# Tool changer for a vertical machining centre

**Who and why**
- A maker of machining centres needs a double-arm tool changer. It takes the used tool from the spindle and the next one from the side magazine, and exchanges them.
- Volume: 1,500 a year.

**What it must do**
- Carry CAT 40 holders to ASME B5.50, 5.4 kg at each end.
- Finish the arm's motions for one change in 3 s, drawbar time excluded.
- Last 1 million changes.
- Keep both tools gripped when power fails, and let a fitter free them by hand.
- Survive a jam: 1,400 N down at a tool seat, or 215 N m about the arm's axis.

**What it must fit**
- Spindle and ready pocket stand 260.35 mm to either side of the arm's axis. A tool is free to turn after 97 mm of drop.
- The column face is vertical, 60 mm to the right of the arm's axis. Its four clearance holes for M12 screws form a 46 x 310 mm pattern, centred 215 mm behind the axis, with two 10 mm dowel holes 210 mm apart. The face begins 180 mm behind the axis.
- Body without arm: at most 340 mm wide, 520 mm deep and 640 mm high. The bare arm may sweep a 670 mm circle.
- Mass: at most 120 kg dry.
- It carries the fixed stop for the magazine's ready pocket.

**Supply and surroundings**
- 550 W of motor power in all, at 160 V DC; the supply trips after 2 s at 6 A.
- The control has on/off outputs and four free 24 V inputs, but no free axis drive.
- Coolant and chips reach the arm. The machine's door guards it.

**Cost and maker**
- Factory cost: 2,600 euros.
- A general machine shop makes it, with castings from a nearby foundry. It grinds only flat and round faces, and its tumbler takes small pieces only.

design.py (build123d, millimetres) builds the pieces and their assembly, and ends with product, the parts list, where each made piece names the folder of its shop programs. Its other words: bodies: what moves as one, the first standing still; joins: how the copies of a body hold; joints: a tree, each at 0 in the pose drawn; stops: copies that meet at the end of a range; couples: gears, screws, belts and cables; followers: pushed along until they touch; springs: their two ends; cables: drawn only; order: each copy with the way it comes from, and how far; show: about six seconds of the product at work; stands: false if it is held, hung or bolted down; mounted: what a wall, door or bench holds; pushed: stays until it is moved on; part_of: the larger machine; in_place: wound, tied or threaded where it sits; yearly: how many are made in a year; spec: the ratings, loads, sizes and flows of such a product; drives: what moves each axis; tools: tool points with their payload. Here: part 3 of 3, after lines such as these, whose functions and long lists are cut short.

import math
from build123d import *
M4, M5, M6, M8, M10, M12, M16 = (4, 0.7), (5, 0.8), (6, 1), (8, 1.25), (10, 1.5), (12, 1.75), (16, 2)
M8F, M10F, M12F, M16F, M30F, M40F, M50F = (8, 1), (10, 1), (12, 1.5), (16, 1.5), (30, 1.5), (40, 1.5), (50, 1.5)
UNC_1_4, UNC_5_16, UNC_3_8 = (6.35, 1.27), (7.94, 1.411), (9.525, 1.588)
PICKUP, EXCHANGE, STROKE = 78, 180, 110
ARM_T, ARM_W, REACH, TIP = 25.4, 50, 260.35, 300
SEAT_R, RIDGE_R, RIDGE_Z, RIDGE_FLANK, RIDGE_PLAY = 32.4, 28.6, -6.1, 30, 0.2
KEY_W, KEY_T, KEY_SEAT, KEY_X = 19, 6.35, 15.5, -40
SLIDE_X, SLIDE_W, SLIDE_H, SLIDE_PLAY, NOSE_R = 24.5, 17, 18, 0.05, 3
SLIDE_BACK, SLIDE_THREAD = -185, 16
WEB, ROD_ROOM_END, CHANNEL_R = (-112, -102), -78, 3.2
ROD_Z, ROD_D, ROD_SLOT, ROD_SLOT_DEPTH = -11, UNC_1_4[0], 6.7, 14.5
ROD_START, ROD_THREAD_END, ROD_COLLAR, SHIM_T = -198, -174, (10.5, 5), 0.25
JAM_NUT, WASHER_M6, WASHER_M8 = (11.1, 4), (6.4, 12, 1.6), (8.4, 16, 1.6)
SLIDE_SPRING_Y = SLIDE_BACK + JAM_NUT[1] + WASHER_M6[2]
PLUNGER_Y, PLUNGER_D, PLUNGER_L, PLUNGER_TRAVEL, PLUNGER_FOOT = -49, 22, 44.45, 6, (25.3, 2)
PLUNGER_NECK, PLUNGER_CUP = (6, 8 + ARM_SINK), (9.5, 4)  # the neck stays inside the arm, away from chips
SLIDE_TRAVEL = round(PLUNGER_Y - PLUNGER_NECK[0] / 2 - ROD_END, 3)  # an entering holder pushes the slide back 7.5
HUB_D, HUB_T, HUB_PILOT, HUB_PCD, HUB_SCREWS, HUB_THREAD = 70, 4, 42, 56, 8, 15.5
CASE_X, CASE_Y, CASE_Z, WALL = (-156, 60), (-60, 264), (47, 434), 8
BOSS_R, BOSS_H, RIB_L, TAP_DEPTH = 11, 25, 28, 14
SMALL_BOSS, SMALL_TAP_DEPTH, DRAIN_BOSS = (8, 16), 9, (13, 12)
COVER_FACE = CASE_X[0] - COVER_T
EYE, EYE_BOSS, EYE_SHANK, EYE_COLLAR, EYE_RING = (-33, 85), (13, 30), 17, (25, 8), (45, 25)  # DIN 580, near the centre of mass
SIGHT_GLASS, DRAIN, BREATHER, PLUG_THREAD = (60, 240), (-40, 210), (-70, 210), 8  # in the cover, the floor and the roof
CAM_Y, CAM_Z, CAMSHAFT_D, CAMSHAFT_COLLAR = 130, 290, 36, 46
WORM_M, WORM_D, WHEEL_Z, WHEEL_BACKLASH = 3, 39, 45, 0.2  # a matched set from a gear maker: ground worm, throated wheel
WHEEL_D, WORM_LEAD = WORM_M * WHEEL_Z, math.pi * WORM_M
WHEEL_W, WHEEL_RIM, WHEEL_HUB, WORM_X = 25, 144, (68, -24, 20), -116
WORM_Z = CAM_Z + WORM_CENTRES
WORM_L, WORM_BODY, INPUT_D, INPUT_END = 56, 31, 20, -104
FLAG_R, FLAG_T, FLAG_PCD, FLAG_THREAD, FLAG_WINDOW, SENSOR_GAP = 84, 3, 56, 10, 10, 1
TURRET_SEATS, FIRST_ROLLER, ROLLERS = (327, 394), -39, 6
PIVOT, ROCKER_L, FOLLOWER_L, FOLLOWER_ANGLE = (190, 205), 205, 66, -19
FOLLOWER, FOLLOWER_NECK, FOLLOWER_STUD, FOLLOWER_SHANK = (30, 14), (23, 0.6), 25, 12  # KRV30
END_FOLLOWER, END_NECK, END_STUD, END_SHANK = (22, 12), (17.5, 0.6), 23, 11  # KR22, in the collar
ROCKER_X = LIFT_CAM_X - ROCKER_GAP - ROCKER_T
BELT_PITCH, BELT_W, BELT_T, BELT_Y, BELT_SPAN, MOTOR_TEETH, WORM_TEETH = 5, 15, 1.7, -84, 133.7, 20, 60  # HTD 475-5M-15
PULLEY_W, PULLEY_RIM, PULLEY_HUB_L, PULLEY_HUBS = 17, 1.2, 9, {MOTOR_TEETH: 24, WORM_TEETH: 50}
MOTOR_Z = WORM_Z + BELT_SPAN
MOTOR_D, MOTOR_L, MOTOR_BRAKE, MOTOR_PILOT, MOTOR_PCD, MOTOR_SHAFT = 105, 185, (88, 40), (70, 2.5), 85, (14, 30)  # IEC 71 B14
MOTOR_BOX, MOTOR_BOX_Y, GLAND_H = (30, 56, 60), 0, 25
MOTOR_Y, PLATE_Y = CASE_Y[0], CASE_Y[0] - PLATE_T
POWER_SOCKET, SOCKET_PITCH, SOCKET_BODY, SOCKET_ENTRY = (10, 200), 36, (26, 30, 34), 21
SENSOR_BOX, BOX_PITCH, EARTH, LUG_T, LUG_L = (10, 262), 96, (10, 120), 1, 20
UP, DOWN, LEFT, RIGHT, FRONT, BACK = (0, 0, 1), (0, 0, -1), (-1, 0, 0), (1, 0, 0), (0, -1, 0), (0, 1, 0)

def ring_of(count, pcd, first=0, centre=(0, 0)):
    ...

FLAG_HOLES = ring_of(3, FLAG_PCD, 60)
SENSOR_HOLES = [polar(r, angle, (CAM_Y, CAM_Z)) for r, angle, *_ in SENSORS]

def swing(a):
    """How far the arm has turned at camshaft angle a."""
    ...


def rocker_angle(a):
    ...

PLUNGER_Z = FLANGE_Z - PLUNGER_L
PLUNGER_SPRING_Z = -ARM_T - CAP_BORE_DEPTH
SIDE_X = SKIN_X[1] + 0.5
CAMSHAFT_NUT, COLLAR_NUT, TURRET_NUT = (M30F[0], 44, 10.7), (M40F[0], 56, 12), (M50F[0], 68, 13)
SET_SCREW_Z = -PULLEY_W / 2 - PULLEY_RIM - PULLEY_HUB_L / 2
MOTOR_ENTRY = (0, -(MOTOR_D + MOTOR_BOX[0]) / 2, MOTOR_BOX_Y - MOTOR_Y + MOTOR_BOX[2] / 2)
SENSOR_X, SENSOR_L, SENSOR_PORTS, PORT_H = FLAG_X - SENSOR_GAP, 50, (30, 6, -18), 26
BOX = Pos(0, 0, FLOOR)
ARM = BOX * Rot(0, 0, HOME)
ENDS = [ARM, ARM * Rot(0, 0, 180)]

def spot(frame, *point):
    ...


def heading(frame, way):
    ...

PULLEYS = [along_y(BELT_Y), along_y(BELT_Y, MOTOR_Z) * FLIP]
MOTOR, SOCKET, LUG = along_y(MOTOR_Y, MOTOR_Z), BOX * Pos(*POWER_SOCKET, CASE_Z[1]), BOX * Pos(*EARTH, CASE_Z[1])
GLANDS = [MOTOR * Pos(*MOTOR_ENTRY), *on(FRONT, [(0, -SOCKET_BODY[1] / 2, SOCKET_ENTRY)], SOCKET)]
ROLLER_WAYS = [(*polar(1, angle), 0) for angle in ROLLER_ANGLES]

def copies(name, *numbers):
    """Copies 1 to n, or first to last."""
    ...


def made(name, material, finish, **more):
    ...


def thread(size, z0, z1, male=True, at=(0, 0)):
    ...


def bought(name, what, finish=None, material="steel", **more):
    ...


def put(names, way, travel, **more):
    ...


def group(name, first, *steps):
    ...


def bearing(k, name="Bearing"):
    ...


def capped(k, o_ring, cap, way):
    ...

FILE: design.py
def gripper(k):
    """Key, slide, cover, plunger and cap of one end of the arm."""
    out = heading(ENDS[k - 1], FRONT)
    return [
        put(f"Tool key-{k}", UP, 25), put(f"Key screw-{k}", UP, 30),
        group(f"slide {k}", f"Adjuster rod-{k}", *(put(f"{name}-{k}", out, 110) for name in ("Shim", "Slide spring", "Spring washer", "Jam nut", "Slide"))),
        put(f"@slide {k}", UP, 30), put(f"Slide cover-{k}", UP, 20), put(copies("Slide cover screw", 4 * k - 3, 4 * k), UP, 20), put(f"Grease nipple-{k}", DOWN, 15),
        put(f"Plunger-{k}", DOWN, 55), put(f"Plunger spring-{k}", DOWN, 35), put(f"Spring cap-{k}", DOWN, 30), put(copies("Spring cap screw", 2 * k - 1, 2 * k), DOWN, 25),
    ]


def sensor_lead(hole, port):
    tail, plug = (SENSOR_X - SENSOR_L, *hole), (COVER_FACE - PORT_H, SENSOR_BOX[0], SENSOR_BOX[1] + port)
    bow = (tail[0] - 20, (tail[1] + plug[1]) / 2, (tail[2] + plug[2]) / 2)
    across = list(Vector(0, plug[1] - tail[1], plug[2] - tail[2]).normalized())
    return {"d": 4, "finish": "black rubber", "through": [["frame", spot(BOX, *p), list(way)] for p, way in ((tail, LEFT), (bow, across), (plug, RIGHT))]}


ALLOY, CASE_STEEL, TOOL_STEEL, IRON, PLAIN, SHEET = "alloy steel 42CrMo4", "case-hardening steel 16MnCr5", "tool steel O1", "cast iron", "steel C45", "steel DC01"
HARD_STEEL = "wear steel 450 HB"
BLACK, BRIGHT, ZINC, GREY, WHITE = "blackened steel", "steel", "zinc steel", "dark grey paint", "#d6d2c6 paint"
MOTOR_NAME = "brushed DC motor IEC 71 B14, 160 V 550 W 3000 rpm, with 24 V spring-applied brake, hand release, hex socket in the shaft's tail and thermal protector"
TAPERED, TURRET_TAPERED = "tapered roller bearing 30205", "tapered roller bearing 32910"
SHOW_STEP = 5
MOTOR_TORQUE, MOTOR_RPM, REDUCTION, EFFICIENCY = 1.75, 3000, WHEEL_Z * WORM_TEETH / MOTOR_TEETH, 0.6

product = {
    "name": "Double-arm tool changer, 40 taper",
    "yearly": 1500,
    "part_of": "vertical machining centre",
    "stands": False,
    "mounted": ["Case-1"],
    "pieces": {
        **made("Arm", ALLOY, BLACK), **made("Hub", ALLOY, BLACK), **made("Taper clamp", ALLOY, BLACK), **made("Keeper", PLAIN, BLACK),
        **made("Tool key", TOOL_STEEL, BRIGHT), **made("Slide cover", SHEET, BLACK),
        **made("Slide", TOOL_STEEL, BRIGHT, threads=[{"male": False, "d": ROD_D, "pitch": UNC_1_4[1], "from": [0, SLIDE_BACK, ROD_Z], "to": [0, SLIDE_BACK - SLIDE_THREAD, ROD_Z]}]),
        **made("Adjuster rod", ALLOY, BLACK, threads=[thread(UNC_1_4, ROD_START, ROD_THREAD_END)]),
        **made("Plunger", TOOL_STEEL, BRIGHT), **made("Spring cap", PLAIN, BLACK),
        **made("Slide spring", "spring steel", BRIGHT), **made("Plunger spring", "spring steel", BRIGHT),
        **made("Output shaft", ALLOY, BRIGHT), **made("Lift collar", CASE_STEEL, BRIGHT), **made("Collar ring", CASE_STEEL, BRIGHT), **made("Output flange", PLAIN, BLACK),
        **made("Turret", ALLOY, BRIGHT), **made("Turret housing", PLAIN, BLACK), **made("Turret lid", PLAIN, BLACK),
        **made("Camshaft", ALLOY, BRIGHT), **made("Globoidal cam", HARD_STEEL, BRIGHT), **made("Lift cam", HARD_STEEL, BRIGHT), **made("Cam spacer", PLAIN, BRIGHT),
        **made("Eccentric seat", PLAIN, BLACK), **made("Flag disc", SHEET, ZINC),
        **made("Bearing cap", PLAIN, BLACK), **made("Seal cap", PLAIN, BLACK), **made("Rocker", "ductile iron", "cast iron"), **made("Pivot pin", ALLOY, BRIGHT),
        **made("Case", IRON, GREY), **made("Case cover", IRON, GREY), **made("Motor plate", "mild steel S235", ZINC),
        **made("Bottom pan", SHEET, WHITE), **made("Front cover", SHEET, WHITE), **made("Side cover", SHEET, WHITE),
        **made("Front rail", "aluminium 6061-T6", "aluminium"), **made("Pocket stop", PLAIN, BLACK),
        **bought("Motor", MOTOR_NAME, "black paint", grams=5600, threads=[
            *(thread(M6, 0, TAP_DEPTH, False, p) for p in ring_of(4, MOTOR_PCD, 45)), thread(M16F, MOTOR_ENTRY[2], MOTOR_ENTRY[2] - PLUG_THREAD - 4, False, MOTOR_ENTRY[:2]),
        ]),
        **bought("Motor rotor", MOTOR_NAME, BRIGHT, grams=2400),
        **bought("Worm shaft", "worm shaft of a matched worm set, module 3, one start, case-hardened 60 HRC, flanks and journals ground", BRIGHT),
        **bought("Worm wheel", "throated worm wheel of a matched worm set, module 3, 45 teeth, CuSn12Ni, bored and keyed", "bronze", "phosphor bronze", threads=[
            thread(M5, WHEEL_HUB[1], WHEEL_HUB[1] + FLAG_THREAD, False, p) for p in FLAG_HOLES
        ]),
        **bought("Input pulley", "timing pulley HTD 60-5M-15", "aluminium", "aluminium", grams=380, threads=[{"male": False, "d": M5[0], "pitch": M5[1], "from": [0, PULLEY_HUBS[WORM_TEETH] / 2, SET_SCREW_Z], "to": [0, INPUT_D / 2, SET_SCREW_Z]}]),
        **bought("Motor pulley", "timing pulley HTD 20-5M-15", "aluminium", "aluminium", grams=35, threads=[{"male": False, "d": M5[0], "pitch": M5[1], "from": [0, PULLEY_HUBS[MOTOR_TEETH] / 2, SET_SCREW_Z], "to": [0, MOTOR_SHAFT[0] / 2, SET_SCREW_Z]}]),
        **bought("Belt", "timing belt HTD 475-5M-15", "black rubber", "rubber", grams=28),
        **bought("Bearing cone", TAPERED, BRIGHT, grams=95), **bought("Bearing cup", TAPERED, BRIGHT, grams=55),
        **bought("Turret bearing cone", TURRET_TAPERED, BRIGHT, grams=120), **bought("Turret bearing cup", TURRET_TAPERED, BRIGHT, grams=70),
        **bought("Turret roller", "full-complement needle cam follower for index drives 24 x 13, grooved stud 14", BRIGHT, grams=60),
        **bought("Cam follower", "full-complement needle cam follower KRV30, stud M12x1.5", BRIGHT, grams=90, threads=[thread(M12F, -FOLLOWER_SHANK, -FOLLOWER_STUD)]),
        **bought("Collar follower", "needle cam follower KR22, stud M10x1", BRIGHT, grams=45, threads=[thread(M10F, -END_SHANK, -END_STUD)]),
        **bought("Guide bush", "bronze bush 50 x 56 x 40", "bronze", "bronze"), **bought("Pivot bush", "bronze bush 25 x 30 x 40", "bronze", "bronze"),
        **bought("Rod seal", "metal-cased rod seal for sliding and turning 50 x 62 x 8 NBR", "black rubber", "rubber NBR"), **bought("Wiper", "metal-cased wiper 50 x 62 x 5 NBR", "black rubber", "rubber NBR"),
        **bought("Input seal", "lip seal 20 x 35 x 7 NBR", "black rubber", "rubber NBR"), **bought("Bearing shim", "shim ring DIN 988 42 x 52 x 0.5", BRIGHT),
        **bought("Flange O-ring", "ORING 75x3"), **bought("Cap O-ring", "ORING 52x1.5"), **bought("Seat O-ring", "ORING 64x1.5"), **bought("Pivot O-ring", "ORING 16x2"),
        **bought("Camshaft locknut", "self-locking shaft nut GUK M30x1.5", ZINC, threads=[thread(M30F, 0, CAMSHAFT_NUT[2], False)]),
        **bought("Collar locknut", "self-locking shaft nut GUK M40x1.5", ZINC, threads=[thread(M40F, 0, COLLAR_NUT[2], False)]),
        **bought("Turret locknut", "self-locking shaft nut GUK M50x1.5", ZINC, threads=[thread(M50F, 0, TURRET_NUT[2], False)]),
        **bought("Cam key", "parallel key DIN 6885 10 x 8 x 160", BRIGHT), **bought("Collar key", "parallel key DIN 6885 12 x 8 x 22", BRIGHT), **bought("Pulley key", "parallel key DIN 6885 6 x 6 x 20", BRIGHT),
        **bought("Proximity sensor", "inductive proximity sensor M8x1 24 V PNP, 2 mm range", "nickel", "brass", grams=20, threads=[thread(M8F, 0, SENSOR_L - 8)]),
        **bought("Sensor box", "sensor distribution box 24 V, 3 x M8 to M12 8-pin", "yellow plastic", "PBT-GF30", grams=90),
        **bought("Power socket", "surface-mount connector 6 + PE 250 V 10 A", "grey paint", "aluminium", grams=110, threads=[
            {"male": False, "d": M16F[0], "pitch": M16F[1], "from": [0, -SOCKET_BODY[1] / 2, SOCKET_ENTRY], "to": [0, PLUG_THREAD + 4 - SOCKET_BODY[1] / 2, SOCKET_ENTRY]},
        ]),
        **bought("Cable gland", "GLAND M16"), **bought("Earth lug", "serrated ring terminal M5 for 2.5 mm2", "nickel", "copper"), **bought("Earth screw", "ISO4762 M5x8"),
        **bought("Sight glass", "oil sight glass M16x1.5 with NBR seal", "brass", "brass", threads=[thread(M16F, 0, -PLUG_THREAD)]),
        **bought("Drain plug", "magnetic drain plug DIN 908 M12x1.5 with NBR seal", ZINC, threads=[thread(M12F, 0, -DRAIN_BOSS[1])]),

        **bought("Breather", "filler and breather plug M16x1.5 with NBR seal", "brass", "brass", grams=45, threads=[thread(M16F, 0, -PLUG_THREAD)]),
        **bought("Lifting eye", "lifting eye bolt DIN 580 M10, 230 kg", ZINC, threads=[thread(M10, 0, -EYE_SHANK)]),
        **bought("Grease nipple", "grease nipple DIN 71412 M6", ZINC, threads=[thread(M6, 0, -5.5)]),
        **bought("Standoff", "hexagon standoff M6 x 15, male and female", ZINC, threads=[thread(M6, 0, -10), thread(M6, SIDE_X - CASE_X[1], 3, False)]),
        **bought("Clamp screw", "socket cap screw 5/16-18 x 1 1/8", BLACK, threads=[thread(UNC_5_16, 0, -28.6)]),
        **bought("Keeper screw", "socket cap screw 3/8-16 x 3/4", BLACK, threads=[thread(UNC_3_8, 0, -19.05)]),
        **bought("Spring cap screw", "socket cap screw 1/4-20 x 5/8", BLACK, threads=[thread(UNC_1_4, 0, -15.9)]),
        **bought("Key screw", "flat head socket screw 1/4-20 x 5/8", BLACK, threads=[thread(UNC_1_4, -4, -15.9)]),
        **bought("Slide cover screw", "button head socket screw 1/4-20 x 1/2", ZINC, threads=[thread(UNC_1_4, 0, -12.7)]),
        **bought("Panel screw", "flanged button head screw ISO 7380-2 M6x12", ZINC, threads=[thread(M6, 0, -12)]),
        **bought("Jam nut", "jam nut 1/4-20", BLACK, threads=[thread(UNC_1_4, 0, JAM_NUT[1], False)]),
        **bought("Shim", "shim washer 6.5 x 10.5 x 0.25", BRIGHT),
        **bought("Cover screw", "ISO4762 M8x30"), **bought("Flange screw", "ISO4762 M6x30"), **bought("Stop screw", "ISO4762 M8x35"), **bought("Plate screw", "ISO4762 M8x20"),
        **bought("Lid screw", "ISO4762 M6x30"), **bought("Motor screw", "ISO4762 M6x16"), **bought("Flag screw", "ISO4762 M5x10"), **bought("Socket screw", "ISO4762 M4x16"),
        **bought("Cap screw", "ISO7380 M6x16"), **bought("Set screw", "ISO4026 M5x5"), **bought("Cover dowel", "ISO2338 8x24"), **bought("Clinch nut", "CLINCH M6"),
        **bought("Roller screw", "ISO4026 M5x8"), **bought("Mount dowel", "ISO2338 10x24"),
        **bought("Pivot nut", "ISO7040 M16"), **bought("Follower nut", "ISO4035 M12x1.5"), **bought("Sensor nut", "ISO4035 M8x1"),
        **bought("Pivot washer", "ISO7089 M16"), **bought("Plate washer", "ISO7089 M8"), **bought("Spring washer", "ISO7089 M6"),
    },
    "bodies": {
        "frame": ["Case-1"],
        "camshaft": ["Camshaft-1", "Cam key-1", "Globoidal cam-1", "Lift cam-1", "Worm wheel-1", "Flag disc-1", "Camshaft locknut-1", *copies("Cam spacer", 2), *copies("Flag screw", 3), *copies("Bearing cone", 2)],
        "worm": ["Worm shaft-1", "Pulley key-1", "Input pulley-1", "Set screw-1", *copies("Bearing cone", 3, 4)],
        "rotor": ["Motor rotor-1", "Motor pulley-1", "Set screw-2"],
        "rocker": ["Rocker-1", "Pivot bush-1", "Follower nut-1", "Cam follower-1", "Collar follower-1"],
        "turret": ["Turret-1", "Turret locknut-1", *copies("Turret roller", ROLLERS), *copies("Roller screw", ROLLERS), *copies("Turret bearing cone", 2)],
        "arm": [
            "Arm-1", "Output shaft-1", "Collar key-1", "Lift collar-1", "Collar ring-1", "Collar locknut-1", "Hub-1", "Taper clamp-1", "Keeper-1", "Keeper screw-1",
            *copies("Clamp screw", HUB_SCREWS), *copies("Slide cover screw", 8), *copies("Spring cap screw", 4),
            *(c for name in ("Tool key", "Key screw", "Slide cover", "Grease nipple", "Spring cap", "Slide spring", "Plunger spring") for c in copies(name, 2)),
        ],
        **{f"slide {k}": [f"{name}-{k}" for name in ("Slide", "Adjuster rod", "Jam nut", "Spring washer", "Shim")] for k in (1, 2)},
        **{f"plunger {k}": [f"Plunger-{k}"] for k in (1, 2)},
    },
    # Flange sealant closes the faces under case cover, turret housing and lid, and the sensors' threads; the screws on arm,
    # turret, flag disc and pulleys, the jam nuts and both cam followers are thread-locked. Neither is listed as a join
    "joins": [
        *([c, "Case-1", "press"] for c in copies("Cover dowel", 2) + copies("Mount dowel", 2)),
        *([c, "Turret-1", "press"] for c in copies("Turret roller", ROLLERS) + copies("Turret bearing cone", 2)),
        *([c, shaft, "press"] for c, shaft in zip(copies("Bearing cone", 4), ["Camshaft-1"] * 2 + ["Worm shaft-1"] * 2)),
        *([c, "Output flange-1", "press"] for c in ("Guide bush-1", "Rod seal-1", "Wiper-1")),
        *([c, "Side cover-1", "press"] for c in copies("Clinch nut", 4)),
        ["Input seal-1", "Seal cap-1", "press"], ["Pivot bush-1", "Rocker-1", "press"],
    ],
    "joints": [
        {"name": "camshaft", "type": "hinge", "on": "frame", "moves": "camshaft", "at": spot(BOX, 0, CAM_Y, CAM_Z), "axis": RIGHT},
        {"name": "worm", "type": "hinge", "on": "frame", "moves": "worm", "at": spot(BOX, WORM_X, CAM_Y, WORM_Z), "axis": BACK},
        {"name": "rotor", "type": "hinge", "on": "frame", "moves": "rotor", "at": spot(BOX, WORM_X, MOTOR_Y, MOTOR_Z), "axis": BACK},
        {"name": "rocker", "type": "hinge", "on": "frame", "moves": "rocker", "at": spot(BOX, ROCKER_X, *PIVOT), "axis": RIGHT, "range": [0, round(rocker_angle(180) - rocker_angle(0), 1)]},
        {"name": "swing", "type": "hinge", "on": "frame", "moves": "turret", "at": spot(BOX, 0, 0, CAM_Z), "axis": UP},  # +78, +180, -78: half a turn on with each change
        {"name": "lift", "type": "slide", "on": "turret", "moves": "arm", "at": spot(BOX, 0, 0, 0), "axis": DOWN, "range": [0, STROKE]},
        # Only an entering or leaving holder moves a slide, and only while the flange holds its plunger down
        *({"name": f"slide {k}", "type": "slide", "on": "arm", "moves": f"slide {k}", "at": spot(end, SLIDE_X, SLIDE_BACK, ROD_Z), "axis": heading(end, BACK), "range": [0, SLIDE_TRAVEL]} for k, end in enumerate(ENDS, 1)),
        *({"name": f"plunger {k}", "type": "slide", "on": "arm", "moves": f"plunger {k}", "at": spot(end, SLIDE_X, PLUNGER_Y, 0), "axis": UP, "range": [0, PLUNGER_TRAVEL]} for k, end in enumerate(ENDS, 1)),
    ],
    "stops": [
        *({"joint": f"slide {k}", "at": at, "between": pair} for k in (1, 2) for at, pair in ((0, [f"Shim-{k}", "Arm-1"]), (SLIDE_TRAVEL, [f"Adjuster rod-{k}", f"Plunger-{k}"]))),
        *({"joint": f"plunger {k}", "at": PLUNGER_TRAVEL, "between": [f"Plunger-{k}", "Arm-1"]} for k in (1, 2)),
    ],
    "couples": [
        {"follows": "worm", "drive": "camshaft", "ratio": WHEEL_Z, "between": ["Worm shaft-1", "Worm wheel-1"]},
        {"follows": "rotor", "drive": "worm", "between": ["Motor pulley-1", "Input pulley-1"], "belt": "Belt-1"},
    ],
    "followers": [
        {"joint": "swing", "between": ["Turret roller-2", "Globoidal cam-1"], "pushed": True},  # all six rollers take their turn
        {"joint": "rocker", "between": ["Cam follower-1", "Lift cam-1"], "pushed": True},
        {"joint": "lift", "between": ["Collar ring-1", "Collar follower-1"], "toward": 1},  # the collar, just below, pulls out a tool that sticks
        *({"joint": f"plunger {k}", "between": [f"Plunger-{k}", "Output flange-1"], "toward": 1} for k in (1, 2)),
    ],
    "springs": [
        *({"copy": f"Slide spring-{k}", "from": [f"slide {k}", spot(end, SLIDE_X, SLIDE_SPRING_Y, ROD_Z)], "to": ["arm", spot(end, SLIDE_X, WEB[0], ROD_Z)]} for k, end in enumerate(ENDS, 1)),
        *({"copy": f"Plunger spring-{k}", "from": ["arm", spot(end, SLIDE_X, PLUNGER_Y, PLUNGER_SPRING_Z)], "to": [f"plunger {k}", spot(end, SLIDE_X, PLUNGER_Y, PLUNGER_Z + PLUNGER_CUP[1])]} for k, end in enumerate(ENDS, 1)),
    ],
    # One motor works both axes through the cams, in 2.7 s a change. Lifting and speeding up two tools takes 56 N m
    # at the camshaft, and 90 with the drag of seals and bushes. The peak is that of the supply's 6 A limit.
    "drives": [{"joint": "camshaft", "by": ["Motor-1", "Motor rotor-1"], "rated": round(MOTOR_TORQUE * REDUCTION * EFFICIENCY), "peak": 200, "speed": round(MOTOR_RPM * 6 / REDUCTION), "brake": True}],
    "tools": [{"on": "Arm-1", "at": spot(end, 0, -REACH, RIDGE_Z), "payload_kg": 5.4} for end in ENDS],
    # Rails, from the machine's I/O board in its cabinet, whose stop circuit cuts the first three:
    #   160 V DC, 4.2 A (6 A peak): 5 A slow fuse - overload trip, 2 s at 6 A - reversing and braking relay - power socket
    #     pins 1, 2 - motor cable - armature. The relay also drops when a move has not reached its stop sensor in 3 s
    #   24 V DC, 0.1 A: the relay's coil, in series with power socket pins 5, 6 - motor cable - the motor's thermal protector
    #   24 V DC, 0.5 A: brake output - power socket pins 3, 4 - motor cable - spring-applied brake
    #   24 V DC, 0.05 A: sensor box trunk socket - three leads - origin, clamp and motor-stop sensors, each to its own input
    #   Earth: the socket's leading pin - motor cable - motor frame, and by its own lead to the lug on the case
    # No lead goes to the arm: its locks work by springs and the striker flange.
    "cables": [
        {"d": 9, "finish": "black rubber", "through": [["frame", spot(GLANDS[k], 0, 0, z), BACK] for k, z in ((0, -PLUG_THREAD - 4), (0, GLAND_H), (1, GLAND_H), (1, -PLUG_THREAD - 4))]},
        {"d": 3.5, "finish": "#9bbf2a plastic", "through": [["frame", spot(LUG, 0, LUG_L, 2.3), BACK], ["frame", spot(SOCKET, 0, -SOCKET_BODY[1] / 2, 5), BACK]]},
        *(sensor_lead(hole, port) for hole, port in zip(SENSOR_HOLES, SENSOR_PORTS)),
    ],
    # The box is built lying on its mounting face, open side up. The camshaft then stands in its right bearing, the turret
    # hangs astride the rib until its housing slides over the cup, and the rocker lies on the lift cam until the cover takes its pin.
    "order": [
        {"put": ["Case-1"]},
        put(copies("Cover dowel", 2), LEFT, 20), put("Lifting eye-1", UP, 25),
        group("right seat", "Eccentric seat-1", put("Bearing shim-1", LEFT, 25), put("Seat O-ring-1", LEFT, 25)),
        put("@right seat", RIGHT, 30), put(copies("Cap screw", 4), RIGHT, 25),
        group("cams", "Camshaft-1", put(bearing(1), RIGHT, 25), put("Cam key-1", BACK, 15), *(put(c, LEFT, 210) for c in ("Globoidal cam-1", "Cam spacer-1", "Lift cam-1", "Cam spacer-2"))),
        group(
            "turret", "Turret-1", *(put(c, way, 20) for c, way in zip(copies("Turret roller", ROLLERS), ROLLER_WAYS)),
            put(copies("Roller screw", ROLLERS), DOWN, 12), put(bearing(1, "Turret bearing"), UP, 90),
        ),
        group("cam set", "@cams", put("@turret", [-v for v in ROLLER_WAYS[1]], 30)),
        put("@cam set", LEFT, 240),
        put("Turret housing-1", UP, 115), put(bearing(2, "Turret bearing"), UP, 75), put("Turret locknut-1", UP, 60), put("Turret lid-1", UP, 15), put(copies("Lid screw", 6), UP, 35),
        group("flange", "Output flange-1", put("Guide bush-1", UP, 45), put("Rod seal-1", DOWN, 20), put("Wiper-1", DOWN, 15), put("Flange O-ring-1", UP, 30)),
        group(
            "shaft", "Output shaft-1", put("Collar key-1", heading(ARM, RIGHT), 15),
            *(put(c, UP, 245) for c in ("Lift collar-1", "Collar ring-1", "Collar locknut-1")), put("@flange", DOWN, 120),
        ),
        put("@shaft", DOWN, 390), put(copies("Flange screw", 6), DOWN, 45),
        group(
            "rocker", "Rocker-1", put("Pivot bush-1", LEFT, 45), put(["Cam follower-1", "Collar follower-1"], RIGHT, 30), put("Follower nut-1", LEFT, 15),
            put("Pivot pin-1", RIGHT, 135), put("Pivot O-ring-1", LEFT, 60),
        ),
        put("@rocker", LEFT, 140),
        put("Worm wheel-1", LEFT, 85), put("Flag disc-1", LEFT, 40), put(copies("Flag screw", 3), LEFT, 40), put("Camshaft locknut-1", LEFT, 40), put(bearing(2), LEFT, 25),
        put("Case cover-1", LEFT, 95), put(copies("Cover screw", 10), LEFT, 35), put("Pivot washer-1", LEFT, 40), put("Pivot nut-1", LEFT, 40),
        *capped(2, "Seat O-ring-2", "Eccentric seat-2", LEFT),
        put("Worm shaft-1", FRONT, 330, lead=WORM_LEAD, at=spot(BOX, WORM_X, CAM_Y, WORM_Z)),
        put(bearing(3), BACK, 70), *capped(3, "Cap O-ring-1", "Bearing cap-1", BACK),
        group("seal cap", "Seal cap-1", put("Input seal-1", FRONT, 15)),
        put(bearing(4), FRONT, 70), *capped(4, "Cap O-ring-2", "@seal cap", FRONT),
        put("Motor plate-1", FRONT, 50), put(copies("Plate washer", 3), FRONT, 10), put(copies("Plate screw", 3), FRONT, 25),
        put("Pulley key-1", DOWN, 10), put("Input pulley-1", FRONT, 40), put("Set screw-1", heading(PULLEYS[0], BACK), 20),
        {"group": "motor", "steps": [{"put": ["Motor-1", "Motor rotor-1"]}, put("Motor pulley-1", FRONT, 35), put("Set screw-2", heading(PULLEYS[1], BACK), 12), put("Cable gland-1", BACK, 15)]},
        put("@motor", BACK, 45), put(copies("Motor screw", 4), FRONT, 25), {"put": ["Belt-1"], "in_place": "wound"},
        put(copies("Proximity sensor", 3), LEFT, 40), put(copies("Sensor nut", 3), LEFT, 30),
        put(["Sensor box-1", "Sight glass-1"], LEFT, 20), put(copies("Socket screw", 2), LEFT, 25), put("Drain plug-1", DOWN, 20), put(copies("Mount dowel", 2), RIGHT, 20),
        put(["Power socket-1", "Breather-1", "Earth lug-1"], UP, 20), put([*copies("Socket screw", 3, 4), "Earth screw-1"], UP, 25), put("Cable gland-2", FRONT, 15),
        put("Bottom pan-1", DOWN, 90), put(copies("Panel screw", 4, 5), DOWN, 20), put("Pocket stop-1", DOWN, 20), put(copies("Stop screw", 4), DOWN, 50),
        put("Front rail-1", FRONT, 30), put(copies("Panel screw", 3), DOWN, 20), put(copies("Standoff", 4), RIGHT, 15),
        group("side", "Side cover-1", put(copies("Clinch nut", 2), BACK, 10), put(copies("Clinch nut", 3, 4), DOWN, 10)),
        put("@side", RIGHT, 40), put(copies("Panel screw", 6, 9), RIGHT, 20),
        {"put": ["Front cover-1"], "path": [[0, -20, 0], [0, 0, 30], [0, -360, 0]]}, put(copies("Panel screw", 10, 13), FRONT, 20), put(copies("Panel screw", 14, 15), UP, 20),
        group("arm", "Arm-1", *(step for k in (1, 2) for step in gripper(k))),
        put("@arm", DOWN, 70), put("Hub-1", DOWN, 45), put("Taper clamp-1", DOWN, 45), put(copies("Clamp screw", HUB_SCREWS), DOWN, 40), put("Keeper-1", DOWN, 25), put("Keeper screw-1", DOWN, 35),
    ],
    "show": [
        {"move": {"camshaft": a, "swing": round(swing(a), 3), "rocker": round(rocker_angle(a) - rocker_angle(0), 3)}, "seconds": SHOW_STEP / 60, "steady": True}
        for a in range(SHOW_STEP, 361, SHOW_STEP)
    ],
    "spec": {
        "grams": 100000, "volts": 160, "watts": 550,
        "loads": [{"on": "Arm-1", "newtons": 1400, "way": DOWN, "at": spot(ARM, -SEAT_R, -REACH + KEY_W, 0)}, {"joint": "swing", "newton_metres": 215}],
    },
}
